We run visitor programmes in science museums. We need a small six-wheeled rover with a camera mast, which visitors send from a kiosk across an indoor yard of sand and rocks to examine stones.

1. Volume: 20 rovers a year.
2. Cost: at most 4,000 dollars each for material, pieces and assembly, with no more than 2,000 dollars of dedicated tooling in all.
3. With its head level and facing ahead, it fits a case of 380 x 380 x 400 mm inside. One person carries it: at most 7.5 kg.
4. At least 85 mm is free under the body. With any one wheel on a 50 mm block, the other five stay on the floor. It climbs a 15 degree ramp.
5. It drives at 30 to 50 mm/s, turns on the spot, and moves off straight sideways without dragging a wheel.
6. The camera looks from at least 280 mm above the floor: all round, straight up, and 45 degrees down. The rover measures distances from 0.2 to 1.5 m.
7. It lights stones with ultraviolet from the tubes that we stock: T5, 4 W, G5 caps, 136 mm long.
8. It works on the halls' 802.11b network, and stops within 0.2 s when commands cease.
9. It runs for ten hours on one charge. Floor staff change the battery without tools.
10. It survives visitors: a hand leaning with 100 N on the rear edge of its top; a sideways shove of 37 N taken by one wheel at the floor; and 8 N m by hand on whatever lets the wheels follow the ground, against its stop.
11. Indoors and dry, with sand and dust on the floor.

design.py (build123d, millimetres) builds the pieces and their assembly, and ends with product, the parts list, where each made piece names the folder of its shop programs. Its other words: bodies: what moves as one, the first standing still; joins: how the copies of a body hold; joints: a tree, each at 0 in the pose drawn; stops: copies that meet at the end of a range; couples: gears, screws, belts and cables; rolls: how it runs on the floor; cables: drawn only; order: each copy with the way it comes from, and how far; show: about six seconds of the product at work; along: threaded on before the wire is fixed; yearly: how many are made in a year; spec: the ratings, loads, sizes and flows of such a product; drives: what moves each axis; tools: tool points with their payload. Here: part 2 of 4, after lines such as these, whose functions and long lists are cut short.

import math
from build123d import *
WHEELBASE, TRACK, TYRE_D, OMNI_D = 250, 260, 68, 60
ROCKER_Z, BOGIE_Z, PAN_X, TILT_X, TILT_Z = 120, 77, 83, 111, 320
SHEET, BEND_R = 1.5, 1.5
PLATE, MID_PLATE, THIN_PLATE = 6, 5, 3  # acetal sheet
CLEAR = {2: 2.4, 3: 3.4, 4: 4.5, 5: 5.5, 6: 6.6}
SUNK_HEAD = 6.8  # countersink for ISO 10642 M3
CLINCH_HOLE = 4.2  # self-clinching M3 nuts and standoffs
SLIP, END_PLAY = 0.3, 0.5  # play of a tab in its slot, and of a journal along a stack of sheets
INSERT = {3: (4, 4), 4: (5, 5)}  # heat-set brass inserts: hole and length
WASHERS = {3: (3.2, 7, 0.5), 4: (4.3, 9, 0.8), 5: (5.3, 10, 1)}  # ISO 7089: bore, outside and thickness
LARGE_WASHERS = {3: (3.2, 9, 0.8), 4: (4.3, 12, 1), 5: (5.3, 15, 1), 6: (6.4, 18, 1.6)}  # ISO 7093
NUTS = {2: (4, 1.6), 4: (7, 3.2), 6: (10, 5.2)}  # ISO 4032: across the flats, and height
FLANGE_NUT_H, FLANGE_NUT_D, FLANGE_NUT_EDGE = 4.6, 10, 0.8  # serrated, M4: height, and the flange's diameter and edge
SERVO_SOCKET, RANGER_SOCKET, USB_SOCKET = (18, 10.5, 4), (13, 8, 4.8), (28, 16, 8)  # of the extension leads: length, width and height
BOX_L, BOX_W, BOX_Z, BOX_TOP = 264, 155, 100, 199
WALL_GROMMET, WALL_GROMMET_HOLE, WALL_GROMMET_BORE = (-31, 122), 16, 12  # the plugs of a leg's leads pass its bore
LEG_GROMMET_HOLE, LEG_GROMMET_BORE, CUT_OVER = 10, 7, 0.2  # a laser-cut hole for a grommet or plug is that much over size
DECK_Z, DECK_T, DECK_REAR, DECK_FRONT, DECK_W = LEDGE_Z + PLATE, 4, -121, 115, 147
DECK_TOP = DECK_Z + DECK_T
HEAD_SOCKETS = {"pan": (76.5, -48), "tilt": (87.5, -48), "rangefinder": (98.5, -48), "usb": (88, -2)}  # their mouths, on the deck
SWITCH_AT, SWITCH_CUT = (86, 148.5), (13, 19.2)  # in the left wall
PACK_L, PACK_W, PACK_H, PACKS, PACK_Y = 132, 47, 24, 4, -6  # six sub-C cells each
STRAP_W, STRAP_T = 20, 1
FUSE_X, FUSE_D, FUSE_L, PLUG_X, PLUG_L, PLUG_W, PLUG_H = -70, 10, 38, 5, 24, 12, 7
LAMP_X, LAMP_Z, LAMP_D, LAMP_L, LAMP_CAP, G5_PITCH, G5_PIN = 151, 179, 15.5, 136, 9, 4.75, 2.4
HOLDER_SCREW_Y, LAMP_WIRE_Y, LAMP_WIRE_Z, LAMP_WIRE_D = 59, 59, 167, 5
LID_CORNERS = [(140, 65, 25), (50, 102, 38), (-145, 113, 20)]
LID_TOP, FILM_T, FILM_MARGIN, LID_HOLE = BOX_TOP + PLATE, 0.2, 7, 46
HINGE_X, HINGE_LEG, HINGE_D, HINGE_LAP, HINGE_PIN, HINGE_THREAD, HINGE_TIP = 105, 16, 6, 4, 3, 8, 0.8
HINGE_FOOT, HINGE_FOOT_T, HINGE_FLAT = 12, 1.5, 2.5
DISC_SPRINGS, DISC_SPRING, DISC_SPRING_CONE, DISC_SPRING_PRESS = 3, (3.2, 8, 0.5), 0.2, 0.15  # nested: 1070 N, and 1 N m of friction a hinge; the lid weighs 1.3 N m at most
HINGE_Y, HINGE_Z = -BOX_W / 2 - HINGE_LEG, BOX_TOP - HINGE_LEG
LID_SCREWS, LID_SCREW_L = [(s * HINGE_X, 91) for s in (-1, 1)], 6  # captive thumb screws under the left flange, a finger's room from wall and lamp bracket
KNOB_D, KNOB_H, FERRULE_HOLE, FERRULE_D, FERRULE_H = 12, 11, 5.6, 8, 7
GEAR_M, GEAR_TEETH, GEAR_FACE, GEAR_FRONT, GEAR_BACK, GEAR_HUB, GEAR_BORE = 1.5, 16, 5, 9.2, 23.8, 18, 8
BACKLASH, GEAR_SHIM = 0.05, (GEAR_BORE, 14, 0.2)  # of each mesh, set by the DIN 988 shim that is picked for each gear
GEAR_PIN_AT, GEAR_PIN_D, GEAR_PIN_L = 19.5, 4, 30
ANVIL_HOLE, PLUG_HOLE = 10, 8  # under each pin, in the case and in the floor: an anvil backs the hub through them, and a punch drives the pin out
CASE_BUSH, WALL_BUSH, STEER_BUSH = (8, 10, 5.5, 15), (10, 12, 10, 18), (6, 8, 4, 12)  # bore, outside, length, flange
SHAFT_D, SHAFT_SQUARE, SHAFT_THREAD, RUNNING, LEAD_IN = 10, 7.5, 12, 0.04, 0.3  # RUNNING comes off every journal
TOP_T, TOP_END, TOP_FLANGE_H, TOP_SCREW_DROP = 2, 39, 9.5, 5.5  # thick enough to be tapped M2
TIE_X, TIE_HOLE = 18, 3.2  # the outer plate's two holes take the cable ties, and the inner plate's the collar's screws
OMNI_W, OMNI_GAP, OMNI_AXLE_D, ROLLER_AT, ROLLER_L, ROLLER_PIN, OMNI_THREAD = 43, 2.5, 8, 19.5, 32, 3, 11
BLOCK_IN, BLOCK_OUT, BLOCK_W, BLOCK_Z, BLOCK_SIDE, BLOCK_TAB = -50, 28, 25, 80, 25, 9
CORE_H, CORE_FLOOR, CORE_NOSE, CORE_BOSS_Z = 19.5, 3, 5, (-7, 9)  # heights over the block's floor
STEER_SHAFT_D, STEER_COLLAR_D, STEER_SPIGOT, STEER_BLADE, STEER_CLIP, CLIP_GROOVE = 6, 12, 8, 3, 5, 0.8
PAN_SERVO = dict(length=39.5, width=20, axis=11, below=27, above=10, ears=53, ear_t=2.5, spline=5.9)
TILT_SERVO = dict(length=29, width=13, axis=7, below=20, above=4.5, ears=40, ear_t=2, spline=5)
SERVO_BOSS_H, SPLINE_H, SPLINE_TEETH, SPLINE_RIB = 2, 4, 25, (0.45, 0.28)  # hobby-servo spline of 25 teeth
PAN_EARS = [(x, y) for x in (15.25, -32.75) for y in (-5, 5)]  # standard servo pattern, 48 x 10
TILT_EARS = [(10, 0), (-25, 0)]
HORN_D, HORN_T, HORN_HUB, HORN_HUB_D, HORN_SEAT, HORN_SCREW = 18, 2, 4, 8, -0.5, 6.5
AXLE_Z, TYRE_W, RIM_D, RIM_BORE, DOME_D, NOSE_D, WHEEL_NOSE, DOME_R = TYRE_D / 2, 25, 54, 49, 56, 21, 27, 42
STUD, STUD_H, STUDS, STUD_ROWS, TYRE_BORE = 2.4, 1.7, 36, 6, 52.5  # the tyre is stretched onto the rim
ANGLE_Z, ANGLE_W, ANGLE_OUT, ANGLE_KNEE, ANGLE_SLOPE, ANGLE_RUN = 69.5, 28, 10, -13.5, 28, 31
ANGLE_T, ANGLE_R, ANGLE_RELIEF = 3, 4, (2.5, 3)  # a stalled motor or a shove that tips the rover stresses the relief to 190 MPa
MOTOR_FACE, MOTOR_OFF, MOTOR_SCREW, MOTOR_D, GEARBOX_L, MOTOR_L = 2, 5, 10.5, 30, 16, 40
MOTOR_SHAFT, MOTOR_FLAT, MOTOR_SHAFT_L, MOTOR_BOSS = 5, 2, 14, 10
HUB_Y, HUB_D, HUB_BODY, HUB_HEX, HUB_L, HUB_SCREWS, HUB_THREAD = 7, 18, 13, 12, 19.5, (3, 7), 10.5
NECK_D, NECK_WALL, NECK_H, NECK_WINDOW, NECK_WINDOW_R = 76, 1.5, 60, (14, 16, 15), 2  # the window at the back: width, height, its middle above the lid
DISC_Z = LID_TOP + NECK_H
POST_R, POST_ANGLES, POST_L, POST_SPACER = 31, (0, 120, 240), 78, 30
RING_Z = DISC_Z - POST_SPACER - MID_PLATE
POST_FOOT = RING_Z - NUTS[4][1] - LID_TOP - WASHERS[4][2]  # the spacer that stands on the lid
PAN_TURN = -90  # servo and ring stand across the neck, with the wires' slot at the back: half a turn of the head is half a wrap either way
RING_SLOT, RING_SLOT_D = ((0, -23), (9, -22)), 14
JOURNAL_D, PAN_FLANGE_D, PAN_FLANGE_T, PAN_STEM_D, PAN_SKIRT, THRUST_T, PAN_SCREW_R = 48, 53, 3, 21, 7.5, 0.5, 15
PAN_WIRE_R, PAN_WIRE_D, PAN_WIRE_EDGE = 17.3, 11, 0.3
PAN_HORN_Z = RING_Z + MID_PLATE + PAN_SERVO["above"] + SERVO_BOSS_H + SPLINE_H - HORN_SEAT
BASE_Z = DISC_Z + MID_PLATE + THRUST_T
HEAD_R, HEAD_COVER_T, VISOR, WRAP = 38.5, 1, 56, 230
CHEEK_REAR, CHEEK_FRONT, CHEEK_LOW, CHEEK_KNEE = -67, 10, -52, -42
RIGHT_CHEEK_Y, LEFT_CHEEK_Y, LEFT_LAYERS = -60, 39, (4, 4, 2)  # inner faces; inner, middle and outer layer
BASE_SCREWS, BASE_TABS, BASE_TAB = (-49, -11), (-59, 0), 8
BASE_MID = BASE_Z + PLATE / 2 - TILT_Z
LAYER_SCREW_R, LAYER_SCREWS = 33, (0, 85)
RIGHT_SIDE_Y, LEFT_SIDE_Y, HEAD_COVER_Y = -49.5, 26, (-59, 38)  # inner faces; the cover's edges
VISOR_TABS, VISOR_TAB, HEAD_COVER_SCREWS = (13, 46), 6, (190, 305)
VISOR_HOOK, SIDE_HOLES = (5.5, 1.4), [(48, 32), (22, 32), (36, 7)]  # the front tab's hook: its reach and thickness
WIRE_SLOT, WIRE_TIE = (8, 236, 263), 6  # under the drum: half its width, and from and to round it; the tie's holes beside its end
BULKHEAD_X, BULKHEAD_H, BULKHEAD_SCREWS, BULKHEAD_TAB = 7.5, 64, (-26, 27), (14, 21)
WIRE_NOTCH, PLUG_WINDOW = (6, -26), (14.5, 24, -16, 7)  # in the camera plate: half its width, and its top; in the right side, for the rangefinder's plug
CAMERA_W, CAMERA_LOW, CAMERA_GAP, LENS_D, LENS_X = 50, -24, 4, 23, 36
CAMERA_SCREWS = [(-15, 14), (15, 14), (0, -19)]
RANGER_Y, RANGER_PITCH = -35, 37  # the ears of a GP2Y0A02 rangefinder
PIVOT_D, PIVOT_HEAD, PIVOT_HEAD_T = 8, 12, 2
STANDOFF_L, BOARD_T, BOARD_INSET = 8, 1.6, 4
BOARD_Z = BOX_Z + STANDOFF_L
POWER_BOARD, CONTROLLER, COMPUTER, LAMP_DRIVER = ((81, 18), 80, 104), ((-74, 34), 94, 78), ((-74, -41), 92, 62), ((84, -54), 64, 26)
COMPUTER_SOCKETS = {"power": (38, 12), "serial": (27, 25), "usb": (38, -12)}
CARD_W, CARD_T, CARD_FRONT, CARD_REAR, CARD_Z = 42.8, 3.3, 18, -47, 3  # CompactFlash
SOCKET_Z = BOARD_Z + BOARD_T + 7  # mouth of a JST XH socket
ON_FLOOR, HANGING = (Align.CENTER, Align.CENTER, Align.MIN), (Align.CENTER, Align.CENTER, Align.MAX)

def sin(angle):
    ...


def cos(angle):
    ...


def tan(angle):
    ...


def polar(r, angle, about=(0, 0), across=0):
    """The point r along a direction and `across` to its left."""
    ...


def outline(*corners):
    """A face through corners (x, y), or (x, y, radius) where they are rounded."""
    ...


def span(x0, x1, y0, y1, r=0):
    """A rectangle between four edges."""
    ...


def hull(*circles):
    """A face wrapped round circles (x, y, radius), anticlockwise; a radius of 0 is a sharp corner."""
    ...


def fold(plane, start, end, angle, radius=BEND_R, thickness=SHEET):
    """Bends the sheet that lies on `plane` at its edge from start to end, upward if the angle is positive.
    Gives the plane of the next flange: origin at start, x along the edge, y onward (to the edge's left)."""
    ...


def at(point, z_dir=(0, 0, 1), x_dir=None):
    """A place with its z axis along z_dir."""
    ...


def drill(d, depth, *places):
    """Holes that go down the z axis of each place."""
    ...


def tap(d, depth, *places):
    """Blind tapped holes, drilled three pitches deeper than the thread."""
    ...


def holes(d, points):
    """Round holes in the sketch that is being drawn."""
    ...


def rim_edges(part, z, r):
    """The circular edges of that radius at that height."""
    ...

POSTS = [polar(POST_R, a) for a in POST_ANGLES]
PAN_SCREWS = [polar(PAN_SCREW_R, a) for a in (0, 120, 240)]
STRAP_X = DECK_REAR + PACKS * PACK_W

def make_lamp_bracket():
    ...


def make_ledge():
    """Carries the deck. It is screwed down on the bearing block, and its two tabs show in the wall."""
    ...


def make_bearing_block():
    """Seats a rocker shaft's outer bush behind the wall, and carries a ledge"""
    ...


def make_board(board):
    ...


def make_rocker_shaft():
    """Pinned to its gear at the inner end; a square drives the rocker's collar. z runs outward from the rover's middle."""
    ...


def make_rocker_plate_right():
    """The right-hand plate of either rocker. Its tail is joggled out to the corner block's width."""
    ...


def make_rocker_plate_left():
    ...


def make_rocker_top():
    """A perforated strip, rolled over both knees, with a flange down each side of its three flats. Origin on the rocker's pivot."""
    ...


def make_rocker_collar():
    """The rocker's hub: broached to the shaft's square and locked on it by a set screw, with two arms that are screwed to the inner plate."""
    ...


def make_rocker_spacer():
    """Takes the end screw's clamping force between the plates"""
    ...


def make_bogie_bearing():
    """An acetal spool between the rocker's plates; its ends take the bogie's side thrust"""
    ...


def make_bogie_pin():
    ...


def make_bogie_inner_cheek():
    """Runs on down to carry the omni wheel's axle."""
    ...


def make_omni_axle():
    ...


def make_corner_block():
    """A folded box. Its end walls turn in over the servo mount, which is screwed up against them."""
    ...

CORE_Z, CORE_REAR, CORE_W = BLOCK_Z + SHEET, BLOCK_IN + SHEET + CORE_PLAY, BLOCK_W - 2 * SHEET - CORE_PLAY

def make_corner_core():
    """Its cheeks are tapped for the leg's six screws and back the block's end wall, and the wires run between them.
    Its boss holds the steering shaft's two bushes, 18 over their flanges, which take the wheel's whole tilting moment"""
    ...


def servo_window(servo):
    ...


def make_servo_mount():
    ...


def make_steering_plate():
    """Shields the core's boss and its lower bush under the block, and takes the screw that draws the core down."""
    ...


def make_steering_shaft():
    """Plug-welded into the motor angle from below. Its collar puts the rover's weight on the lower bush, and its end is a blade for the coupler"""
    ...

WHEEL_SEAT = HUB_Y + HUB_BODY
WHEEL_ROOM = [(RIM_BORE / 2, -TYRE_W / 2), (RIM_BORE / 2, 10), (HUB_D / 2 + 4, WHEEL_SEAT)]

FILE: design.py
def make_wheel():
    """Hollow and domed; z runs outward from the tyre's middle."""
    edge = TYRE_W / 2
    with BuildPart() as wheel:
        with BuildSketch(Plane.XZ):
            with BuildLine():
                Polyline((NOSE_D / 2, WHEEL_NOSE), (0, WHEEL_NOSE), (0, WHEEL_SEAT), *WHEEL_ROOM[::-1], (RIM_D / 2 - LEAD_IN, -edge), (RIM_D / 2, LEAD_IN - edge),
                         (RIM_D / 2, edge), (DOME_D / 2, edge), (DOME_D / 2, edge + 1))
                RadiusArc((DOME_D / 2, edge + 1), (NOSE_D / 2, WHEEL_NOSE), -DOME_R)
            make_face()
        revolve(axis=Axis.Z)
        with BuildSketch(Plane.XY.offset(WHEEL_SEAT)):
            RegularPolygon(HUB_HEX / 2, 6, major_radius=False)
        extrude(amount=WHEEL_NOSE, mode=Mode.SUBTRACT)
    return wheel.part


# ---- Lid and neck ----

def lid_outline(inset=0):
    return hull(*[(x, y, r - inset) for x, y, r in LID_CORNERS], *[(x, -y, r - inset) for x, y, r in LID_CORNERS[::-1]])


LID_OVERHANG = max(y + r for _, y, r in LID_CORNERS) + HINGE_Y
LID_OPEN = math.degrees(math.atan2(HINGE_LEG, LID_OVERHANG) + math.acos(-HINGE_LEG / math.hypot(HINGE_LEG, LID_OVERHANG)))  # its edge meets the wall


def make_lid():
    with BuildPart() as lid:
        with BuildSketch():
            add(lid_outline())
            holes(LID_HOLE, [(PAN_X, 0)])
            holes(CLEAR[4], [polar(POST_R, a + PAN_TURN, (PAN_X, 0)) for a in POST_ANGLES])
            holes(INSERT[3][0], LID_SCREWS)
        extrude(amount=PLATE)
        with Locations(*[(s * HINGE_X, HINGE_Y, PLATE) for s in (-1, 1)]):
            CounterSinkHole(CLEAR[3] / 2, SUNK_HEAD / 2, counter_sink_angle=90)
    return lid.part


def make_solar_film():
    """Self-adhesive, in imitation of solar cells."""
    with BuildPart() as film:
        with BuildSketch():
            add(lid_outline(FILM_MARGIN))
            holes(NECK_D + 0.6, [(PAN_X, 0)])
        extrude(amount=FILM_T)
    return film.part


HINGE_PLAY, HINGE_CUT = WASHERS[3][2] / 2, 2 * HINGE_LAP + 1
HINGE_SPRINGS = [HINGE_FLAT + LARGE_WASHERS[3][2] + k * DISC_SPRING[2] for k in range(DISC_SPRINGS)]  # their seats along the rivet
HINGE_GRIP = round(HINGE_FLAT + HINGE_SPRINGS[-1] + DISC_SPRING[2] + DISC_SPRING_CONE - DISC_SPRING_PRESS, 2)


def make_hinge_post():
    """Two of these, half-lapped on a brass washer and riveted over disc springs, make each L-shaped friction hinge. The pivot is the x axis."""
    with BuildPart() as post:
        with Locations((0, 0, HINGE_LEG)):
            Cylinder(HINGE_D / 2, HINGE_LEG + HINGE_LAP, align=HANGING)
            Cylinder(HINGE_FOOT / 2, HINGE_FOOT_T, align=HANGING)
        chamfer(rim_edges(post, -HINGE_LAP, HINGE_D / 2), HINGE_TIP)
        with BuildSketch(Plane.XY.offset(-HINGE_LAP)):
            Circle(HINGE_D)
            add(span(-HINGE_FLAT, -HINGE_PLAY, -HINGE_D, HINGE_D), mode=Mode.SUBTRACT)
        extrude(amount=HINGE_CUT, mode=Mode.SUBTRACT)
        drill(HINGE_PIN + 0.1, HINGE_D, at((0, 0, 0), (1, 0, 0)))
        tap(3, HINGE_THREAD, (0, 0, HINGE_LEG))
    return post.part


def make_neck_collar():
    """A loose sleeve round the posts."""
    wide, high, up = NECK_WINDOW
    with BuildPart() as collar:
        with BuildSketch():
            Circle(NECK_D / 2)
            Circle(NECK_D / 2 - NECK_WALL, mode=Mode.SUBTRACT)
        extrude(amount=NECK_H - SLIP)
        with BuildSketch(Plane.YZ):
            with Locations((0, up)):
                RectangleRounded(wide, high, NECK_WINDOW_R)
        extrude(amount=-NECK_D, mode=Mode.SUBTRACT)
    return collar.part


def make_neck_disc():
    """The head's acetal hub turns in its bore; brass inserts take the posts."""
    with BuildPart() as disc:
        with BuildSketch():
            Circle(NECK_D / 2)
            holes(JOURNAL_D + SLIP, [(0, 0)])
            holes(INSERT[4][0], POSTS)
        extrude(amount=MID_PLATE)
    return disc.part


def make_thrust_washer():
    with BuildPart() as washer:
        with BuildSketch():
            Circle(PAN_FLANGE_D / 2)
            holes(JOURNAL_D + 0.4, [(0, 0)])
        extrude(amount=THRUST_T)
    return washer.part


def make_pan_ring():
    with BuildPart() as ring:
        with BuildSketch():
            Circle(NECK_D / 2 - NECK_WALL - SLIP)
            add(servo_window(PAN_SERVO), mode=Mode.SUBTRACT)
            holes(CLEAR[4], POSTS)
            add(hull(*[(x, y, RING_SLOT_D / 2) for x, y in RING_SLOT]), mode=Mode.SUBTRACT)
            holes(2.5, PAN_EARS)
        extrude(amount=MID_PLATE)
    return ring.part


PAN_HUB_Z = PAN_HORN_Z + HORN_T
PAN_FLANGE_TOP, PAN_HUB_H = DISC_Z - END_PLAY - PAN_HUB_Z, BASE_Z - PAN_HUB_Z


def make_pan_hub():
    """Journal and keeper of the head, with a way for its wires. The stem's skirt hides the servo's horn from them"""
    room, under = (HORN_D + END_PLAY) / 2, PAN_FLANGE_TOP - PAN_FLANGE_T
    with BuildPart() as hub:
        with BuildSketch(Plane.XZ):
            Polygon((0, 0), (room, 0), (room, -PAN_SKIRT), (PAN_STEM_D / 2, -PAN_SKIRT), (PAN_STEM_D / 2, under), (PAN_FLANGE_D / 2, under), (PAN_FLANGE_D / 2, PAN_FLANGE_TOP),
                    (JOURNAL_D / 2, PAN_FLANGE_TOP), (JOURNAL_D / 2, PAN_HUB_H - LEAD_IN), (JOURNAL_D / 2 - LEAD_IN, PAN_HUB_H), (0, PAN_HUB_H), align=None)
        revolve(axis=Axis.Z)
        with Locations(at((-PAN_WIRE_R, 0, under), (0, 0, -1))):
            Cylinder(PAN_WIRE_D / 2, PAN_HUB_H, align=HANGING, mode=Mode.SUBTRACT)
            with Locations((0, 0, -PAN_WIRE_EDGE)):
                Cone(PAN_WIRE_D / 2, PAN_WIRE_D / 2 + PAN_WIRE_EDGE, PAN_WIRE_EDGE, align=ON_FLOOR, mode=Mode.SUBTRACT)
        drill(3, PAN_HUB_H, *[(x, y, PAN_HUB_H) for x, y in PAN_SCREWS])
        tap(2, 5, *[at((0, s * HORN_SCREW, 0), (0, 0, -1)) for s in (-1, 1)])
    return hub.part


# ---- Head: x forward and y up from the tilt axis ----

BASE_HOLES, BASE_WIRE_X = [(PAN_X - TILT_X + x, y) for x, y in PAN_SCREWS], PAN_X - TILT_X - PAN_WIRE_R


def make_head_base():
    """Seen from above, about the point under the tilt axis. Its screws are sunk, since the head's wires slide over it."""
    left = LEFT_CHEEK_Y + sum(LEFT_LAYERS[:2])
    with BuildPart() as base:
        with BuildSketch():
            add(span(CHEEK_REAR + 1, CHEEK_FRONT, RIGHT_CHEEK_Y, LEFT_CHEEK_Y))
            for x in BASE_TABS:
                add(span(x - BASE_TAB / 2, x + BASE_TAB / 2, RIGHT_CHEEK_Y - MID_PLATE, left - SLIP))
        extrude(amount=PLATE)
        with Locations(*[(x, y, PLATE) for x, y in BASE_HOLES]):
            CounterSinkHole(CLEAR[3] / 2, SUNK_HEAD / 2, counter_sink_angle=90)
        with Locations((BASE_WIRE_X, 0, PLATE)):
            CounterSinkHole(PAN_WIRE_D / 2, PAN_WIRE_D / 2 + PLATE / 2, counter_sink_angle=90)
        tap(3, 9, *[at((x, y, PLATE / 2), (0, s, 0)) for x in BASE_SCREWS for y, s in ((RIGHT_CHEEK_Y, -1), (LEFT_CHEEK_Y, 1))])
    return base.part


def cheek(tabs=True):
    with BuildSketch() as face:
        add(hull((CHEEK_REAR + 3, CHEEK_LOW + 3, 3), (-20, CHEEK_LOW, 0), (0, 0, HEAD_R), (CHEEK_REAR + 6, CHEEK_KNEE, 6)))
        add(span(CHEEK_FRONT, HEAD_R, CHEEK_LOW, -HEAD_R / 2), mode=Mode.SUBTRACT)
        add(outline((-30, CHEEK_LOW), (CHEEK_FRONT, CHEEK_LOW, 3), (CHEEK_FRONT, 0), (-30, 0)))
        Circle(HEAD_R)
        holes(CLEAR[3], [(x, BASE_MID) for x in BASE_SCREWS])
        if tabs:
            with Locations(*[(x, BASE_MID) for x in BASE_TABS]):
                Rectangle(BASE_TAB + SLIP, PLATE + SLIP, mode=Mode.SUBTRACT)
    return face.sketch


def make_right_cheek():
    with BuildPart() as plate:
        with BuildSketch():
            add(cheek())
            holes(CLEAR[5], [(0, 0)])
        extrude(amount=MID_PLATE)
    return plate.part


LAYER_HOLES = [polar(LAYER_SCREW_R, a) for a in LAYER_SCREWS]
HORN_HOLES = [polar(HORN_SCREW, a) for a in (0, 90, 180, 270)]


def make_left_cheek_inner():
    """The tilt servo's horn is screwed to this layer."""
    with BuildPart() as plate:
        with BuildSketch():
            add(cheek())
            holes(HORN_HUB_D + SLIP, [(0, 0)])
            holes(2, LAYER_HOLES + HORN_HOLES)
        extrude(amount=LEFT_LAYERS[0])
    return plate.part


def make_left_cheek_middle():
    with BuildPart() as plate:
        with BuildSketch():
            add(cheek())
            holes(HORN_D + 1, [(0, 0)])
            holes(CLEAR[2], LAYER_HOLES)
        extrude(amount=LEFT_LAYERS[1])
    return plate.part


def make_left_cheek_outer():
    """Covers the horn and its screws."""
    with BuildPart() as plate:
        with BuildSketch():
            add(cheek(tabs=False))
            holes(CLEAR[2], LAYER_HOLES)
        extrude(amount=LEFT_LAYERS[2])
    return plate.part


DRUM_R = HEAD_R - HEAD_COVER_T
BULKHEAD_MID = BULKHEAD_X + PLATE / 2


def make_head_side_right(left=False):
    """One end of the drum that tilts, drawn out to carry the visor, which its front tab hooks down."""
    hook, (reach, thick) = HEAD_R + 0.1, VISOR_HOOK
    with BuildPart() as side:
        with BuildSketch():
            add(hull((0, 0, DRUM_R), (VISOR - 2, DRUM_R - 1, 1)))
            for x in VISOR_TABS:
                add(span(x - VISOR_TAB / 2, x + VISOR_TAB / 2, DRUM_R, HEAD_R + 0.3))
            add(outline((x - VISOR_TAB / 2, hook), (x + VISOR_TAB / 2 + reach, hook), (x + VISOR_TAB / 2 + reach, hook + thick, 1), (x - VISOR_TAB / 2, hook + thick, 1)))
            add(span(BULKHEAD_X - SLIP / 2, BULKHEAD_X + PLATE + SLIP / 2, BULKHEAD_TAB[0] - SLIP / 2, BULKHEAD_TAB[1] + SLIP / 2), mode=Mode.SUBTRACT)
            holes(CLEAR[2], [(BULKHEAD_MID, z) for z in BULKHEAD_SCREWS] + SIDE_HOLES)
            if left:
                add(servo_window(TILT_SERVO), rotation=90, mode=Mode.SUBTRACT)
                holes(2, [(0, z) for z, _ in TILT_EARS])
            else:
                holes(PIVOT_D, [(0, 0)])
                add(span(*PLUG_WINDOW, 2), mode=Mode.SUBTRACT)
        extrude(amount=PLATE)
        tap(2, 6, *[at((*polar(DRUM_R, a), PLATE / 2), (*polar(1, a), 0)) for a in HEAD_COVER_SCREWS])
    return side.part


def make_head_side_left():
    return make_head_side_right(left=True)


def make_camera_plate():
    """Seen from the front: x is the rover's y"""
    with BuildPart() as plate:
        with BuildSketch():
            add(span(RIGHT_SIDE_Y, LEFT_SIDE_Y, -BULKHEAD_H / 2, BULKHEAD_H / 2))
            add(span(RIGHT_SIDE_Y - PLATE + SLIP, LEFT_SIDE_Y + PLATE - SLIP, *BULKHEAD_TAB))
            holes(2, CAMERA_SCREWS)
            holes(3, [(RANGER_Y, s * RANGER_PITCH / 2) for s in (-1, 1)])
            add(span(-WIRE_NOTCH[0], WIRE_NOTCH[0], -BULKHEAD_H, WIRE_NOTCH[1], 3), mode=Mode.SUBTRACT)
        extrude(amount=PLATE)
        tap(2, 5, *[at((y, z, PLATE / 2), (s, 0, 0)) for z in BULKHEAD_SCREWS for y, s in ((RIGHT_SIDE_Y, -1), (LEFT_SIDE_Y, 1))])
    return plate.part


SIDE_MIDDLES = (RIGHT_SIDE_Y - PLATE / 2, LEFT_SIDE_Y + PLATE / 2)


def make_head_cover():
    """A flat visor that wraps on round the drum, formed hot; in the rover's own directions, about the tilt axis.
    The wires are tied to it, and leave by its slot at a tangent, so that they wind onto the drum as the head looks up."""
    (right, left), (half, first, last) = HEAD_COVER_Y, WIRE_SLOT
    visor = Plane.XY.offset(DRUM_R)
    with BuildPart() as cover:
        with BuildSketch(visor):
            add(outline((0, right), (VISOR, right, 1.5), (VISOR, left, 1.5), (0, left)))
            with Locations(*[(x, y) for x in VISOR_TABS for y in SIDE_MIDDLES]):
                Rectangle(VISOR_TAB + SLIP, PLATE + SLIP, mode=Mode.SUBTRACT)
        extrude(amount=HEAD_COVER_T)
        fold(visor, (0, right), (0, left), -WRAP, DRUM_R, HEAD_COVER_T)
        with BuildSketch(Plane.XZ):
            Polygon((0, 0), *[polar(2 * HEAD_R, a) for a in (first, (first + last) / 2, last)], align=None)
        extrude(amount=half, both=True, mode=Mode.SUBTRACT)
        drill(TIE_HOLE, 3, *[at((0, s * WIRE_TIE, -HEAD_R - 1), (0, 0, -1)) for s in (-1, 1)])
        drill(CLEAR[2], 3, *[at(((HEAD_R + 1) * cos(a), y, (HEAD_R + 1) * sin(a)), (cos(a), 0, sin(a))) for a in HEAD_COVER_SCREWS for y in SIDE_MIDDLES])
    return cover.part


PIVOT_L = RIGHT_SIDE_Y - RIGHT_CHEEK_Y + END_PLAY


def make_tilt_pivot():
    """A brass sleeve, screwed to the right cheek, on which the drum turns"""
    with BuildPart() as pivot:
        Cylinder((PIVOT_D - 2 * RUNNING) / 2, PIVOT_L, align=ON_FLOOR)
        chamfer(rim_edges(pivot, 0, (PIVOT_D - 2 * RUNNING) / 2), LEAD_IN)
        with Locations((0, 0, PIVOT_L)):
            Cylinder(PIVOT_HEAD / 2, PIVOT_HEAD_T, align=ON_FLOOR)
        Hole(5 / 2)
    return pivot.part


# ---- Bought units ----

def make_servo_case(servo, ear_holes, hole):
    """The ears' seat is z = 0, and the output points up the z axis."""
    middle, width = servo["axis"] - servo["length"] / 2, servo["width"]
    with BuildPart() as case:
        with BuildSketch(Plane.XY.offset(-servo["below"])):
            with Locations((middle, 0)):
                RectangleRounded(servo["length"], width, 1.2)
        extrude(amount=servo["below"] + servo["above"])
        chamfer(case.edges().group_by(Axis.Z)[0], 0.6)
        with BuildSketch(Plane.XY.offset(4 - servo["below"])):  # seam of the bottom cover
            with Locations((middle, 0)):
                Rectangle(servo["length"] + 1, width + 1)
                RectangleRounded(servo["length"] - 0.6, width - 0.6, 1, mode=Mode.SUBTRACT)
        extrude(amount=0.4, mode=Mode.SUBTRACT)
        with Locations(at((middle, 0, -servo["below"]), (0, 0, -1), (1, 0, 0))):  # the cover's sunk screws
            with GridLocations(servo["length"] - 6, width - 6, 2, 2):
                Cylinder(1.5, 0.8, align=HANGING, mode=Mode.SUBTRACT)
        with BuildSketch():
            with Locations((middle, 0)):
                RectangleRounded(servo["ears"], min(width - 2, 18), 3.5)
            holes(hole, ear_holes)
        extrude(amount=servo["ear_t"])
        with Locations((0, 0, servo["above"])):
            Cylinder(servo["spline"], SERVO_BOSS_H, align=ON_FLOOR)
        drill(servo["spline"] + 0.1, 4, (0, 0, servo["above"] + SERVO_BOSS_H))
    return case.part


def make_servo_output(servo, screw):
    top = servo["above"] + SERVO_BOSS_H + SPLINE_H
    with BuildPart() as output:
        with Locations((0, 0, top)):
            Cylinder(servo["spline"] / 2, SPLINE_H + 3.9, align=HANGING)
            with PolarLocations(servo["spline"] / 2, SPLINE_TEETH):
                Box(0.5, 0.3, SPLINE_H - 0.5, align=HANGING, mode=Mode.SUBTRACT)
        drill(screw, 6, (0, 0, top))
    return output.part


def make_horn(spline, screw, arms=None):
    """A servo's own moulded horn, round or with two arms: it stands on z = 0, and its splined hub hangs below."""
    with BuildPart() as horn:
        with BuildSketch():
            if arms:
                SlotOverall(*arms)
                holes(1.5, HORN_HOLES[::2])
            else:
                Circle(HORN_D / 2)
                holes(2.2, HORN_HOLES)
        extrude(amount=HORN_T)
        Cylinder(HORN_HUB_D / 2, HORN_HUB, align=HANGING)
        Hole((screw + 0.2) / 2)
        with BuildSketch(Plane.XY.offset(HORN_SEAT)):
            Circle(spline / 2)
            with PolarLocations(spline / 2, SPLINE_TEETH):
                Rectangle(*SPLINE_RIB, mode=Mode.SUBTRACT)
        extrude(amount=-HORN_HUB, mode=Mode.SUBTRACT)
    return horn.part


def make_gearmotor():
    """The face is z = 0 and the shaft the z axis; the can stands off toward +y."""
    with BuildPart() as motor:
        with Locations((0, MOTOR_OFF, 0)):
            Cylinder(MOTOR_D / 2, GEARBOX_L, align=HANGING)
            chamfer(rim_edges(motor, 0, MOTOR_D / 2), 0.8)
            Cylinder(MOTOR_D / 2 - 0.5, MOTOR_L - 2, align=HANGING)
        Cylinder(MOTOR_BOSS / 2, 2.5, align=ON_FLOOR)
        drill(MOTOR_SHAFT + 0.06, 8, (0, 0, 2.5))
        drill(3, 4.5, *[(s * MOTOR_SCREW, MOTOR_OFF, 0) for s in (-1, 1)])
    return motor.part


def make_motor_cap():
    """The brush cap, with the notches that the can is staked into, its bearing boss and two solder tags."""
    with BuildPart() as cap:
        with Locations((0, MOTOR_OFF, 2 - MOTOR_L)):
            Cylinder(MOTOR_D / 2 - 0.8, 2, align=HANGING)
            with PolarLocations(MOTOR_D / 2 - 1, 4, 10):
                Box(2.5, 3.5, 2, align=HANGING, mode=Mode.SUBTRACT)
            Cylinder(4.5, 4, align=HANGING)
            with Locations((-10, 0, 0), (10, 0, 0)):
                Box(0.6, 3, 6.5, align=HANGING)
    return cap.part


def make_motor_shaft():
    with BuildPart() as shaft:
        with Locations((0, 0, MOTOR_SHAFT_L)):
            Cylinder((MOTOR_SHAFT - 0.02) / 2, MOTOR_SHAFT_L + 5.4, align=HANGING)
        with BuildSketch(Plane.XY.offset(4)):
            add(span(MOTOR_FLAT, MOTOR_SHAFT, -MOTOR_SHAFT, MOTOR_SHAFT))
        extrude(amount=MOTOR_SHAFT_L, mode=Mode.SUBTRACT)
    return shaft.part


def make_tyre():
    r, row = TYRE_D / 2, (TYRE_W - 5) / (STUD_ROWS - 1)
    with BuildPart() as tyre:
        with BuildSketch(Plane.XZ):
            add(outline((TYRE_BORE / 2, -TYRE_W / 2), (r - STUD_H, -TYRE_W / 2, 2.5), (r - STUD_H, TYRE_W / 2, 2.5), (TYRE_BORE / 2, TYRE_W / 2)))
        revolve(axis=Axis.Z)
        studs = [Rot(0, 0, 360 / STUDS * (k + j % 2 / 2)) * Pos(r - 0.4 * (j in (0, STUD_ROWS - 1)), 0, row * (j - (STUD_ROWS - 1) / 2)) for k in range(STUDS) for j in range(STUD_ROWS)]
        with Locations(*studs):
            Box(2 * STUD_H, STUD, STUD, align=(Align.MAX, Align.CENTER, Align.CENTER))
    return tyre.part


OMNI_ROWS = [(OMNI_W / 4, 90), (3 * OMNI_W / 4, -90)]  # the height of each row along the axle, and where its first roller lies


def make_omni_frame():
    """Two three-spoked rows on one hub; each spoke forks to the pins of two rollers."""
    end, r, thick = ROLLER_L / 2 + 0.3, OMNI_D / 2 - 1.3, 12
    fork = end / sin(60)
    with BuildPart() as lobe:
        with BuildSketch(Plane.XZ):
            add(outline((0, -thick / 2), (r, -thick / 2, 5), (r, thick / 2, 5), (0, thick / 2)))
        revolve(axis=Axis.Z)
        with BuildSketch():
            Polygon((fork, 0), polar(r, -60, (fork, 0)), (2 * r, 0), polar(r, 60, (fork, 0)), align=None)
        extrude(amount=thick, both=True, mode=Mode.INTERSECT)
        with BuildSketch(Plane.XY.offset(thick / 2 - 2.5), Plane.XY.offset(-thick / 2 - 2.5)):
            Polygon((fork + 2.5, 0), polar(r, -60, (fork + 2.5, 0)), (2 * r, 0), polar(r, 60, (fork + 2.5, 0)), align=None)
        extrude(amount=5, mode=Mode.SUBTRACT)
        with BuildSketch(Plane.XZ):
            Polygon((5, -OMNI_W / 4), (8, -OMNI_W / 4), (fork + 1, -thick / 2), (fork + 1, thick / 2), (8, OMNI_W / 4), (5, OMNI_W / 4), align=None)
        extrude(amount=1.25, both=True)
    with BuildPart() as frame:
        Cylinder(6.5, OMNI_W, align=ON_FLOOR)
        for z, first in OMNI_ROWS:
            with Locations(*[Pos(0, 0, z) * Rot(0, 0, first + 60 + 120 * k) for k in range(3)]):
                add(lobe.part)
        with Locations(*ROLLER_PLACES):
            Cylinder(ROLLER_PIN / 2, 2 * end + 2)
        Hole(OMNI_AXLE_D / 2 + 0.02)
    return frame.part


ROLLER_PLACES = [Pos(0, 0, z) * Rot(0, 0, first + 120 * k) * Pos(ROLLER_AT, 0, 0) * Rot(90, 0, 0) for z, first in OMNI_ROWS for k in range(3)]


def make_omni_roller():
    bore, half = ROLLER_PIN / 2 + 0.05, ROLLER_L / 2
    end = math.sqrt((OMNI_D / 2) ** 2 - half ** 2) - ROLLER_AT
    with BuildPart() as roller:
        with BuildSketch(Plane.XZ):
            with BuildLine():
                Polyline((end, half), (bore, half), (bore, -half), (end, -half))
                ThreePointArc((end, -half), (OMNI_D / 2 - ROLLER_AT, 0), (end, half))
            make_face()
        revolve(axis=Axis.Z)
    return roller.part

def make_mitre_gear():
    """Straight bevel teeth of 20 degrees, about the apex; a tooth lies on +x."""
    cone, pitch_r = GEAR_M * GEAR_TEETH / 2 / sin(45), GEAR_M * GEAR_TEETH / 2
    base = math.degrees(math.asin(sin(45) * cos(20)))
    root, tip = 45 - math.degrees(math.atan(1.25 * GEAR_M / cone)), 45 + math.degrees(math.atan(GEAR_M / cone))

    def involute(a):
        return math.degrees(math.acos(min(cos(a) / cos(base), 1)) / sin(base) - math.acos(min(tan(base) / tan(a), 1))) if a > base else 0

    def on_cone(a, distance):
        return polar(distance / cos(a - 45), 90 - a)

    half_gap = 90 / GEAR_TEETH + math.degrees(BACKLASH / 4 / pitch_r)
    flank = [(a, half_gap + involute(a) - involute(45)) for a in (root, base, 42.5, 43.5, 45, 46, 47.5, 49, tip + 0.5)]
    with BuildPart() as gap:
        for z in (GEAR_FRONT - 3, pitch_r + 3):
            with BuildSketch(Plane.XY.offset(z)):
                Polygon(*[polar(z * tan(a), -w) for a, w in flank], *[polar(z * tan(a), w) for a, w in flank[::-1]], align=None)
        loft(ruled=True)
    with BuildPart() as gear:
        with BuildSketch(Plane.XZ):
            toe = (cone - GEAR_FACE) / sin(45)
            heel = cone / sin(45)
            Polygon((GEAR_BORE / 2, GEAR_FRONT), (toe - GEAR_FRONT, GEAR_FRONT), on_cone(tip, cone - GEAR_FACE), on_cone(tip, cone), (GEAR_HUB / 2, heel - GEAR_HUB / 2),
                    (GEAR_HUB / 2, GEAR_BACK), (GEAR_BORE / 2, GEAR_BACK), align=None)
        revolve(axis=Axis.Z)
        with PolarLocations(0, GEAR_TEETH, 180 / GEAR_TEETH):
            add(gap.part, mode=Mode.SUBTRACT)
        drill(GEAR_PIN_D, GEAR_HUB + 2, at((0, GEAR_HUB / 2 + 1, GEAR_PIN_AT), (0, 1, 0)))
    return gear.part


def make_battery_pack():
    with BuildPart() as pack:
        with BuildSketch(Plane.XZ):
            with Locations((0, PACK_H / 2)):
                RectangleRounded(PACK_W, PACK_H, 10)
        extrude(amount=PACK_L / 2, both=True)
        fillet(pack.faces().filter_by(Axis.Y).edges(), 1.5)
    return pack.part


def make_battery_strap():
    with BuildPart() as strap:
        with BuildSketch(Plane.XZ):
            low, high = DECK_Z, DECK_TOP + PACK_H
            for grow, mode in ((STRAP_T, Mode.ADD), (0, Mode.SUBTRACT)):
                x0, x1 = DECK_REAR - grow, STRAP_X + grow
                add(outline((x0, low - grow), (x1, low - grow), (x1, high + grow, 10 + grow), (x0, high + grow, 10 + grow)), mode=mode)
        extrude(amount=STRAP_W / 2, both=True)
    return strap.part


def make_fuse_holder():
    """An in-line barrel that unscrews in the middle; it lies along z."""
    with BuildPart() as holder:
        Cylinder(FUSE_D / 2, FUSE_L)
        chamfer(holder.edges().filter_by(GeomType.CIRCLE), 2.5)
        with BuildSketch():
            Circle(FUSE_D)
            Circle(FUSE_D / 2 - 0.5, mode=Mode.SUBTRACT)
        extrude(amount=0.3, both=True, mode=Mode.SUBTRACT)
    return holder.part


def battery_nose(play=0):
    """The keyed end of a model car's battery plug: one square pole and one round."""
    with BuildSketch() as nose:
        with Locations((-PLUG_W / 4 + 0.3, PLUG_H / 2)):
            Rectangle(4.6 + play, 4.6 + play)
        with Locations((PLUG_W / 4 - 0.3, PLUG_H / 2)):
            Circle((4.6 + play) / 2)
    return nose.sketch


def make_battery_plug():
    """On the packs' lead. It points along +x, and its latch lies on top."""
    with BuildPart() as plug:
        with BuildSketch(Plane.YZ):
            add(span(-PLUG_W / 2, PLUG_W / 2, 0, PLUG_H, 1))
        extrude(amount=-PLUG_L / 2)
        with BuildSketch(Plane.YZ):
            add(battery_nose())
        extrude(amount=PLUG_L / 2)
        with BuildSketch(Plane.XZ):
            Polygon((-3, PLUG_H), (0, PLUG_H), (0, PLUG_H + 1.2), (6.1, PLUG_H + 1.2), (6.1, PLUG_H + 0.2), (8, PLUG_H + 1.4), (8, PLUG_H + 2.2), (-8, PLUG_H + 2.8), (-8, PLUG_H + 1.8),
                    (-3, PLUG_H + 1.4), align=None)
        extrude(amount=2, both=True)
    return plug.part


def make_battery_socket():
    with BuildPart() as socket:
        with BuildSketch(Plane.YZ):
            add(span(-PLUG_W / 2, PLUG_W / 2, 0, PLUG_H, 1))
        extrude(amount=PLUG_L)
        with BuildSketch(Plane.YZ):
            add(battery_nose(0.2))
        extrude(amount=PLUG_L / 2 + END_PLAY, mode=Mode.SUBTRACT)
        with BuildSketch(Plane.XZ):  # the latch's barb
            Polygon((3, PLUG_H), (6, PLUG_H), (6, PLUG_H + 1), align=None)
        extrude(amount=1.5, both=True)
    return socket.part


def make_lead_socket(size, mouth):
    """The moulded end of an extension lead. Its mouth faces -x from the origin, and is keyed by two cut corners."""
    (length, width, height), (deep, wide, high), key = size, mouth, 0.6
    with BuildPart() as socket:
        with BuildSketch(Plane.YZ):
            add(span(-width / 2, width / 2, 0, height, 0.6))
        extrude(amount=length)
        with BuildSketch(Plane.YZ):
            with Locations((0, height / 2)):
                add(outline((-wide / 2, -high / 2), (wide / 2, -high / 2), (wide / 2, high / 2, key), (-wide / 2, high / 2, key)))
        extrude(amount=deep, mode=Mode.SUBTRACT)
    return socket.part


def make_thumb_screw():
    """The moving part of a captive panel screw, done up. Its knob's lip meets the ferrule's rim just as its thread is clear of the lid."""
    lip, grooves = FERRULE_H - 1 - (LID_SCREW_L - SHEET), 34
    with BuildPart() as screw:
        with BuildSketch(Plane.XZ):
            Polygon((0, -LID_SCREW_L), (3 / 2, -LID_SCREW_L), (3 / 2, FERRULE_H), (FERRULE_D / 2 + 0.6, FERRULE_H), (FERRULE_D / 2 + 0.6, lip), (FERRULE_D / 2 + 0.1, lip),
                    (FERRULE_D / 2 + 0.1, lip - 1), (KNOB_D / 2, lip - 1), (KNOB_D / 2, KNOB_H - 0.6), (KNOB_D / 2 - 0.6, KNOB_H), (0, KNOB_H), align=None)
        revolve(axis=Axis.Z)
        with Locations((0, 0, KNOB_H)):
            with PolarLocations(KNOB_D / 2, grooves):
                Box(0.6, 0.6, KNOB_H - 2, rotation=(0, 0, 45), align=HANGING, mode=Mode.SUBTRACT)
            Box(KNOB_D - 3, 1, 1.5, align=HANGING, mode=Mode.SUBTRACT)
    return screw.part


def make_screw_ferrule():
    """The captive screw's fixed part, which is clinched into the sheet."""
    with BuildPart() as ferrule:
        Cylinder(FERRULE_HOLE / 2, SHEET - 0.1, align=HANGING)
        Cylinder(FERRULE_D / 2, FERRULE_H, align=ON_FLOOR)
        with Locations((0, 0, FERRULE_H)):
            Cylinder(FERRULE_D / 2 + 0.5, 1, align=HANGING)
        Hole(3.2 / 2)
    return ferrule.part


def make_computer():
    """A single-board computer with its sockets and a card slot"""
    with BuildPart() as computer:
        add(make_board(COMPUTER))
        with Locations((0, 0, BOARD_T)):
            for x, y, length, width, high in ((30, 0, 13, 13, 2), (0, 27, 20, 6, 1.2), (0, -27, 20, 6, 1.2), (-11, 0, 52, 46, CARD_Z),
                                              (CARD_FRONT, 0, 6, 46, 8)):  # processor, memory, slot, its socket
                with Locations((x, y, 0)):
                    Box(length, width, high, align=ON_FLOOR)
            with Locations(*[(x, y, 0) for x, y in COMPUTER_SOCKETS.values()]):
                Box(9, 9, SOCKET_Z - BOARD_Z - BOARD_T, align=ON_FLOOR)
        with BuildSketch(Plane.XY.offset(BOARD_T + CARD_Z)):
            add(span(0, CARD_FRONT, 0.01 - CARD_W / 2, CARD_W / 2 - 0.01))
        extrude(amount=CARD_T, mode=Mode.SUBTRACT)
    return computer.part


def make_wireless_card():
    """CompactFlash size, with its aerial toward the plastic rear panel."""
    with BuildPart() as card:
        with BuildSketch():
            add(span(CARD_REAR, CARD_FRONT, -CARD_W / 2, CARD_W / 2))
        extrude(amount=CARD_T)
        with BuildSketch():
            add(span(CARD_REAR, CARD_REAR + 10, -CARD_W / 2, CARD_W / 2))
        extrude(amount=6)
    return card.part


def make_lamp_driver():
    """An inverter module: transformer, capacitor, and a socket at each end"""
    with BuildPart() as driver:
        add(make_board(LAMP_DRIVER))
        with Locations((0, 0, BOARD_T)):
            Box(20, 18, 14, align=ON_FLOOR)
            with Locations((-16, 0, 0)):
                Cylinder(4, 12, align=ON_FLOOR)
            with Locations((-26, 0, 0), (22, 0, 0)):
                Box(6, 9, SOCKET_Z - BOARD_Z - BOARD_T, align=ON_FLOOR)
    return driver.part


def make_lamp_tube():
    with BuildPart() as tube:
        Cylinder(LAMP_D / 2, LAMP_L - 2 * LAMP_CAP)
    return tube.part


def make_lamp_cap():
    with BuildPart() as cap:
        Cylinder(LAMP_D / 2 + 0.2, LAMP_CAP, align=HANGING)
        chamfer(cap.edges().group_by(Axis.Z)[-1], 1)
        with Locations((0, -G5_PITCH / 2), (0, G5_PITCH / 2)):
            Cylinder(G5_PIN / 2, 6.5, align=ON_FLOOR)
    return cap.part


def make_lamp_holder():
    """Turn-in holder about the tube's axis; its foot lies toward -x."""
    foot, thick = BOX_L / 2 + PLATE - LAMP_X, 9
    with BuildPart() as holder:
        with BuildSketch():
            Circle(10)
            add(span(foot, 0, -8, 8))
        extrude(amount=thick)
        with BuildSketch():
            Circle((G5_PITCH + G5_PIN) / 2)
            add(span(0, 11, -G5_PIN / 2 - 0.2, G5_PIN / 2 + 0.2))
        extrude(amount=7, mode=Mode.SUBTRACT)
        with BuildSketch(Plane.XY.offset(-13)):
            add(span(foot, foot + 2, -8, 8))
        extrude(amount=13)
        drill(CLEAR[3], 2, at((foot + 2, 0, HOLDER_SCREW_Y - LAMP_L / 2 - SLIP), (1, 0, 0)))
    return holder.part


def make_switch_housing():
    wide, long = SWITCH_CUT
    with BuildPart() as housing:
        with BuildSketch():
            RectangleRounded(21, 15, 1)
        extrude(amount=2)
        Box(long - SLIP, wide - SLIP, 12.5, align=HANGING)
        with BuildSketch(Plane.XZ):  # snap wedges
            Polygon((long / 2 - 0.2, -SHEET), (long / 2 + 0.5, -SHEET), (long / 2 - 0.2, -8), align=None)
            mirror(about=Plane.YZ)
        extrude(amount=3, both=True)
        with Locations((0, 0, 2)):
            Box(long - 2.3, wide - 1.7, 4.35, align=HANGING, mode=Mode.SUBTRACT)
        with Locations(at((0, 0, 1), (0, 1, 0))):
            Cylinder(0.65, wide - 0.8, mode=Mode.SUBTRACT)
        with Locations(*[(x, 0, -12.5) for x in (-7, 0, 7)]):
            Box(0.8, 4.8, 7.5, align=HANGING)
    return housing.part


def make_switch_rocker():
    """Level, about its pivots."""
    r = SWITCH_CUT[1] / 2 - 1.7
    with BuildPart() as rocker:
        with BuildSketch(Plane.XZ):
            Polygon((0, 1.4), (r, 2.6), (r, -2), (-r, -2), (-r, 2.6), align=None)
        extrude(amount=SWITCH_CUT[0] / 2 - 1, both=True)
        with Locations(at((0, 0, 0), (0, 1, 0))):
            Cylinder(0.6, SWITCH_CUT[0] - 0.9)
    return rocker.part


def make_camera():
    """A webcam's bare board on three spacers; x is the rover's y, and z points forward."""
    with BuildPart() as camera:
        with Locations(*CAMERA_SCREWS):
            Cylinder(2.5, CAMERA_GAP, align=ON_FLOOR)
        with BuildSketch(Plane.XY.offset(CAMERA_GAP)):
            add(outline((4 - CAMERA_W / 2, CAMERA_LOW, 2), (CAMERA_W / 2 - 4, CAMERA_LOW, 2), (CAMERA_W / 2, 0), (-CAMERA_W / 2, 0)))
            Circle(CAMERA_W / 2)
            add(span(-CAMERA_W, CAMERA_W, -CAMERA_W, CAMERA_LOW), mode=Mode.SUBTRACT)
        extrude(amount=BOARD_T)
        with Locations((0, 0, CAMERA_GAP + BOARD_T)):
            Box(20, 20, 6, align=ON_FLOOR)  # sensor and lens mount
            with Locations((-17, 3), (17, 3)):
                Box(4, 10, 3, align=ON_FLOOR)
            with Locations((-10, -17), (9, -16), (16, -10)):
                Cylinder(2.5, 6, align=ON_FLOOR)
        drill(CLEAR[2], CAMERA_GAP + BOARD_T, *[(y, z, CAMERA_GAP + BOARD_T) for y, z in CAMERA_SCREWS])
    return camera.part


LENS_SEAT = BULKHEAD_X + PLATE + CAMERA_GAP + BOARD_T + 6


def make_camera_lens():
    long = LENS_X - LENS_SEAT
    with BuildPart() as lens:
        with BuildSketch(Plane.XZ):
            add(outline((0, 0), (8, 0), (8, 3), (LENS_D / 2, 3), (LENS_D / 2, long - 3, 2), (7, long, 1), (5, long), (3, long - 3), (0, long - 3)))
        revolve(axis=Axis.Z)
    return lens.part


def make_camera_light():
    with BuildPart() as light:
        Cylinder(1.5, 4, align=ON_FLOOR)
        fillet(light.edges().group_by(Axis.Z)[-1], 1.2)
    return light.part


def make_rangefinder():
    """Upright: y runs along its two lenses, and z points forward."""
    with BuildPart() as ranger:
        with BuildSketch():
            SlotCenterToCenter(RANGER_PITCH, 7.5, rotation=90)
            holes(3.2, [(0, -RANGER_PITCH / 2), (0, RANGER_PITCH / 2)])
        extrude(amount=1.5)
        Box(13, 29.5, 13, align=ON_FLOOR)
        with Locations((0, -9.5), (0, 9.5)):
            Box(12, 10.5, 21.6, align=ON_FLOOR)
        with Locations((-9.5, 0, 2)):
            Box(6, 10, 6, align=ON_FLOOR)  # its socket, which opens away from the body
        with Locations((-12.5, 0, 5)):
            Box(2 * 4.5, 7.8, 3.4, mode=Mode.SUBTRACT)
        drill(8.5, 1.5, (0, -9.5, 21.6), (0, 9.5, 21.6))
    return ranger.part


# ---- Standard parts ----

def make_pan_screw(d, length):
    """ISO 7045"""
    head, high = {2: (4, 1.6), 2.5: (5, 2.1), 3: (5.6, 2.4), 4: (8, 3.1)}[d]
    with BuildPart() as screw:
        Cylinder(head / 2, high, align=ON_FLOOR)
        fillet(screw.edges().group_by(Axis.Z)[-1], 0.55 * high)
        Cylinder(d / 2, length, align=HANGING)
        with Locations((0, 0, high), Location((0, 0, high), 90)):
            Box(0.5 * head, 0.12 * head, 0.5 * high, align=HANGING, mode=Mode.SUBTRACT)
    return screw.part


def make_socket_screw(d, length, kind):
    """ISO 7380 button head, ISO 4762 cap head, ISO 10642 countersunk head or ISO 4026 set screw"""
    head, high, key = {"button": {3: (5.7, 1.65, 2), 4: (7.6, 2.2, 2.5), 5: (9.5, 2.75, 3)}, "cap": {3: (5.5, 3, 2.5), 5: (8.5, 5, 4), 6: (10, 6, 5)},
                       "sunk": {3: (6.72, 0, 2)}, "set": {3: (3, 0, 1.5), 4: (4, 0, 2)}}[kind][d]
    with BuildPart() as screw:
        with BuildSketch(Plane.XZ):
            add(span(0, d / 2, -length, 0))
            if kind == "button":
                with BuildLine():
                    Polyline((0.7 * key, high), (0, high), (0, 0), (head / 2, 0), (head / 2, 0.15 * high))
                    RadiusArc((head / 2, 0.15 * high), (0.7 * key, high), -0.6 * head)
                make_face()
            elif kind == "cap":
                Polygon((0, 0), (head / 2, 0), (head / 2, 0.9 * high), (0.45 * head, high), (0, high), align=None)
            elif kind == "sunk":
                Polygon((0, 0), (0, -head / 2), (head / 2, 0), align=None)
        revolve(axis=Axis.Z)
        with BuildSketch(Plane.XY.offset(high)):
            RegularPolygon(key / 2, 6, major_radius=False)
        extrude(amount=-0.55 * key, mode=Mode.SUBTRACT)
    return screw.part


def make_nut(d):
    """ISO 4032"""
    flats, high = NUTS[d]
    with BuildPart() as nut:
        Cylinder(0.58 * flats, high, align=ON_FLOOR)
        chamfer(nut.edges().filter_by(GeomType.CIRCLE), 0.07 * flats)
        with BuildSketch():
            RegularPolygon(flats / 2, 6, major_radius=False)
        extrude(amount=high, mode=Mode.INTERSECT)
        Hole(d / 2)
    return nut.part


def make_flange_nut():
    """M4. It runs free on its thread, and locks by teeth under the flange, which are not drawn"""
    flats = NUTS[4][0]
    with BuildPart() as nut:
        Cylinder(FLANGE_NUT_D / 2, FLANGE_NUT_EDGE, align=ON_FLOOR)
        with BuildSketch():
            RegularPolygon(flats / 2, 6, major_radius=False)
        extrude(amount=FLANGE_NUT_H)
        Hole(2)
    return nut.part


def make_ring(bore, outside, length):
    """A washer, spacer or standoff."""
    with BuildPart() as ring:
        Cylinder(outside / 2, length, align=ON_FLOOR)
        Hole(bore / 2)
    return ring.part


def make_insert(d):
    outside, length = INSERT[d]
    with BuildPart() as insert:
        Cylinder(outside / 2, length, align=HANGING)
        Hole(d / 2)
    return insert.part


def make_rod():
    """Threaded, M4"""
    with BuildPart() as rod:
        Cylinder(2, POST_L, align=HANGING)
    return rod.part


def make_clinch_nut():
    with BuildPart() as nut:
        Cylinder(3.15, 1.5, align=ON_FLOOR)
        Cylinder(CLINCH_HOLE / 2, 0.9, align=HANGING)
        Hole(1.5)
    return nut.part


def make_bush(bore, outside, length, rim):
    with BuildPart() as bush:
        Cylinder(outside / 2, length - 1, align=HANGING)
        chamfer(bush.edges().group_by(Axis.Z)[0], 0.3)
        Cylinder(rim / 2, 1, align=ON_FLOOR)
        Hole(bore / 2)
    return bush.part


def make_grommet(hole, bore, panel, rim):
    with BuildPart() as grommet:
        with Locations((0, 0, 1), (0, 0, -panel - 1)):
            Cylinder(rim / 2, 2)
        fillet(grommet.edges().filter_by(GeomType.CIRCLE), 0.8)
        Cylinder(hole / 2, panel, align=HANGING)
        Hole(bore / 2)
        fillet(grommet.edges().filter_by(GeomType.CIRCLE).filter_by(lambda e: e.radius < bore / 2 + 0.01), 0.4)
    return grommet.part


def make_e_clip():
    with BuildPart() as clip:
        with BuildSketch():
            Circle(5.5)
            holes(STEER_CLIP, [(0, 0)])
            Polygon((0, -2.05), (2, -2.05), (6, -3.5), (6, 3.5), (2, 2.05), (0, 2.05), align=None, mode=Mode.SUBTRACT)
        extrude(amount=0.7)
    return clip.part


def make_spring_pin():
    """ISO 8752, with its slot in the line of the load"""
    wall, slot = 0.8, 0.5
    with BuildPart() as pin:
        Cylinder(GEAR_PIN_D / 2, GEAR_PIN_L, align=ON_FLOOR)
        chamfer(pin.edges().filter_by(GeomType.CIRCLE), wall / 2)
        Hole(GEAR_PIN_D / 2 - wall)
        with Locations((GEAR_PIN_D / 2, 0, 0)):
            Box(GEAR_PIN_D, slot, GEAR_PIN_L, align=ON_FLOOR, mode=Mode.SUBTRACT)
    return pin.part


def make_hole_plug():
    """Its head stands on z = 0, and four barbed fingers hang below."""
    head, tall, deep, shank, barb = 11, 1.5, 8, PLUG_HOLE / 2 - 0.05, PLUG_HOLE / 2 + 0.35
    with BuildPart() as plug:
        with BuildSketch(Plane.XZ):
            add(outline((0, 0), (shank - 1, 0), (shank - 1, -deep), (shank - 0.5, -deep), (barb, -SHEET - 0.8), (shank, -SHEET), (shank, 0), (head / 2, 0), (head / 2, tall, 0.8), (0, tall)))
        revolve(axis=Axis.Z)
        with Locations((0, 0, -0.8)):
            with PolarLocations(PLUG_HOLE / 2, 4):
                Box(PLUG_HOLE / 2, 1.3, deep, align=HANGING, mode=Mode.SUBTRACT)
    return plug.part


def make_disc_spring():
    """Unloaded"""
    bore, outside, thick = DISC_SPRING
    with BuildPart() as spring:
        with BuildSketch(Plane.XZ):
            Polygon((outside / 2, 0), (outside / 2, thick), (bore / 2, thick + DISC_SPRING_CONE), (bore / 2, DISC_SPRING_CONE), align=None)
        revolve(axis=Axis.Z)
    return spring.part


def make_rivet():
    head_r, head_h = 2.6, 1.8  # DIN 660 round head
    with BuildPart() as rivet:
        with Locations((0, 0, 0), at((0, 0, -HINGE_GRIP), (0, 0, -1))):
            Cylinder(head_r, head_h, align=ON_FLOOR)
        fillet(rim_edges(rivet, head_h, head_r) + rim_edges(rivet, -HINGE_GRIP - head_h, head_r), head_h - 0.1)
        Cylinder(HINGE_PIN / 2, HINGE_GRIP, align=HANGING)
    return rivet.part


def make_cable_tie(width, height, head):
    """Drawn shut round a room of that size, which starts at the origin; `head` is the middle of its head."""
    with BuildPart() as tie:
        with BuildSketch():
            add(span(-1, width + 1, -height - 1, 1, 1.3))
            add(span(0, width, -height, 0, 0.3), mode=Mode.SUBTRACT)
        extrude(amount=1.25, both=True)
        with Locations(head):
            Box(4.5, 3.6, 4.5)
    return tie.part


# ---- Places ----

AHEAD, BEHIND, LEFT, RIGHT, UP, DOWN = (1, 0, 0), (-1, 0, 0), (0, 1, 0), (0, -1, 0), (0, 0, 1), (0, 0, -1)
SIDES = (-1, 1)  # right, left
CORNERS = [(end, side) for end in (1, -1) for side in SIDES]  # front right, front left, rear right, rear left
BLOCKS = [Pos(end * WHEELBASE / 2, side * TRACK / 2) * Rot(0, 0, 90 - 90 * end) for end, side in CORNERS]
FORKS = [Pos(end * WHEELBASE / 2, side * TRACK / 2) * Rot(0, 0, 90 - 90 * side) for end, side in CORNERS]
AXLES = [fork * at((0, 0, AXLE_Z), LEFT, BEHIND) for fork in FORKS]
MOTORS = [axle * Pos(0, 0, MOTOR_FACE) for axle in AXLES]
LEGS = [Pos(0, side * TRACK / 2, ROCKER_Z) for side in SIDES]
SHAFTS = [at((0, 0, ROCKER_Z), (0, side, 0), (-side, 0, 0)) for side in SIDES]
CHEEK_Y = TRACK / 2 - BLOCK_W / 2  # the bogie's inner cheek lies inboard of this
OMNI_AXLES = [at((0, side * CHEEK_Y, OMNI_D / 2), (0, side, 0), AHEAD) for side in SIDES]
OMNIS = [axle * Pos(0, 0, OMNI_GAP) for axle in OMNI_AXLES]
NECK, HEAD = Pos(PAN_X, 0), Pos(TILT_X, 0, TILT_Z)
PAN_DRIVE = NECK * Rot(0, 0, PAN_TURN)
PAN_SEAT, TILT_SEAT = PAN_DRIVE * Pos(0, 0, RING_Z + MID_PLATE), HEAD * at((0, LEFT_SIDE_Y + PLATE, 0), LEFT, UP)
TILT_HORN = HEAD * at((0, LEFT_CHEEK_Y + LEFT_LAYERS[0], 0), LEFT, UP)
FACE = HEAD * at((BULKHEAD_X + PLATE, 0, 0), AHEAD, LEFT)
HINGES = [Pos(s * HINGE_X, HINGE_Y, HINGE_Z) * Rot(0, 0, 90 + 90 * s) for s in SIDES]
LAMP_ENDS = [at((LAMP_X, s * LAMP_L / 2, LAMP_Z), (0, s, 0), AHEAD) for s in SIDES]
SWITCH = at((SWITCH_AT[0], BOX_W / 2, SWITCH_AT[1]), LEFT, UP)
CORE_SOCKET = Pos(-21, 0, CORE_Z + CORE_FLOOR) * Rot(0, 0, 180)  # in the core's channel, where a finger reaches it once the servo is out
DECK_SOCKETS = {name: Pos(x, y, DECK_TOP) * Rot(0, 0, 90) for name, (x, y) in HEAD_SOCKETS.items()}
HEAD_LEADS = {"pan": SERVO_SOCKET, "tilt": SERVO_SOCKET, "rangefinder": RANGER_SOCKET}
MOTOR_TIE_ROOM, HEAD_TIE_ROOM = (12, ANGLE_T + 3.5), (2 * WIRE_TIE - 1, 4)
ANGLE_SLOPE_AT = Pos(0, ANGLE_KNEE, ANGLE_Z - ANGLE_R) * Rot(ANGLE_SLOPE, 0, 0) * Pos(0, 0, ANGLE_R)  # under the top of the motor angle's slope


def side_on(y, x=0, z=0):
    """For a plate drawn in the rover's x and z, whose left face lies at y."""
    return at((x, y, z), RIGHT, AHEAD)


def end_on(x, z=0):
    """For a plate drawn in the rover's y and z, whose rear face lies at x."""
    return at((x, 0, z), AHEAD, LEFT)


if __name__ == "__main__":
    pan = {size: make_pan_screw(*size) for size in ((2, 4), (2, 5), (2, 6), (2, 8), (2, 10), (2.5, 8), (3, 6), (3, 8), (3, 10), (3, 12), (3, 16), (4, 8))}
    button = {size: make_socket_screw(*size, "button") for size in ((3, 6), (3, 8), (3, 14), (5, 10), (5, 12))}
    sunk = {size: make_socket_screw(*size, "sunk") for size in ((3, 10), (3, 12))}
    cap = {size: make_socket_screw(*size, "cap") for size in ((3, 16), (5, 10), (6, 16))}
    set_screw, nut, insert = {d: make_socket_screw(d, 6, "set") for d in (3, 4)}, {d: make_nut(d) for d in NUTS}, {d: make_insert(d) for d in INSERT}
    washer, large_washer = [{d: make_ring(*size) for d, size in sizes.items()} for sizes in (WASHERS, LARGE_WASHERS)]
    thumb_screw, ferrule, lock_nut, clinch_nut, disc_spring, hole_plug = make_thumb_screw(), make_screw_ferrule(), make_flange_nut(), make_clinch_nut(), make_disc_spring(), make_hole_plug()
    standoff, post_spacer, post_foot, shim = make_ring(3, CLINCH_HOLE, STANDOFF_L), make_ring(4.3, 8, POST_SPACER), make_ring(4.3, 8, POST_FOOT), make_ring(*GEAR_SHIM)
    case_bush, wall_bush, steer_bush = make_bush(*CASE_BUSH), make_bush(*WALL_BUSH), make_bush(*STEER_BUSH)
    wall_grommet, (block_grommet, top_grommet) = make_grommet(WALL_GROMMET_HOLE, WALL_GROMMET_BORE, SHEET, 21), [make_grommet(LEG_GROMMET_HOLE, LEG_GROMMET_BORE, t, 14) for t in (SHEET, TOP_T)]
    leg_tie, motor_tie, lead_tie = make_cable_tie(7, 13, (9.5, -1)), make_cable_tie(*MOTOR_TIE_ROOM, (11, -8.8)), make_cable_tie(10.5, DECK_T + 2.2, (5, -DECK_T - 4.5))
    bracket, ledge, bearing_block, gear, gear_pin, rocker_shaft = make_lamp_bracket(), make_ledge(), make_bearing_block(), make_mitre_gear(), make_spring_pin(), make_rocker_shaft()
    plate_right, plate_left, rocker_top, collar, spacer = make_rocker_plate_right(), make_rocker_plate_left(), make_rocker_top(), make_rocker_collar(), make_rocker_spacer()
    spool, bogie_pin, inner_cheek, omni_axle, omni_frame, roller = make_bogie_bearing(), make_bogie_pin(), make_bogie_inner_cheek(), make_omni_axle(), make_omni_frame(), make_omni_roller()
    block, core, mount, steering_plate, steering_shaft, e_clip = make_corner_block(), make_corner_core(), make_servo_mount(), make_steering_plate(), make_steering_shaft(), make_e_clip()
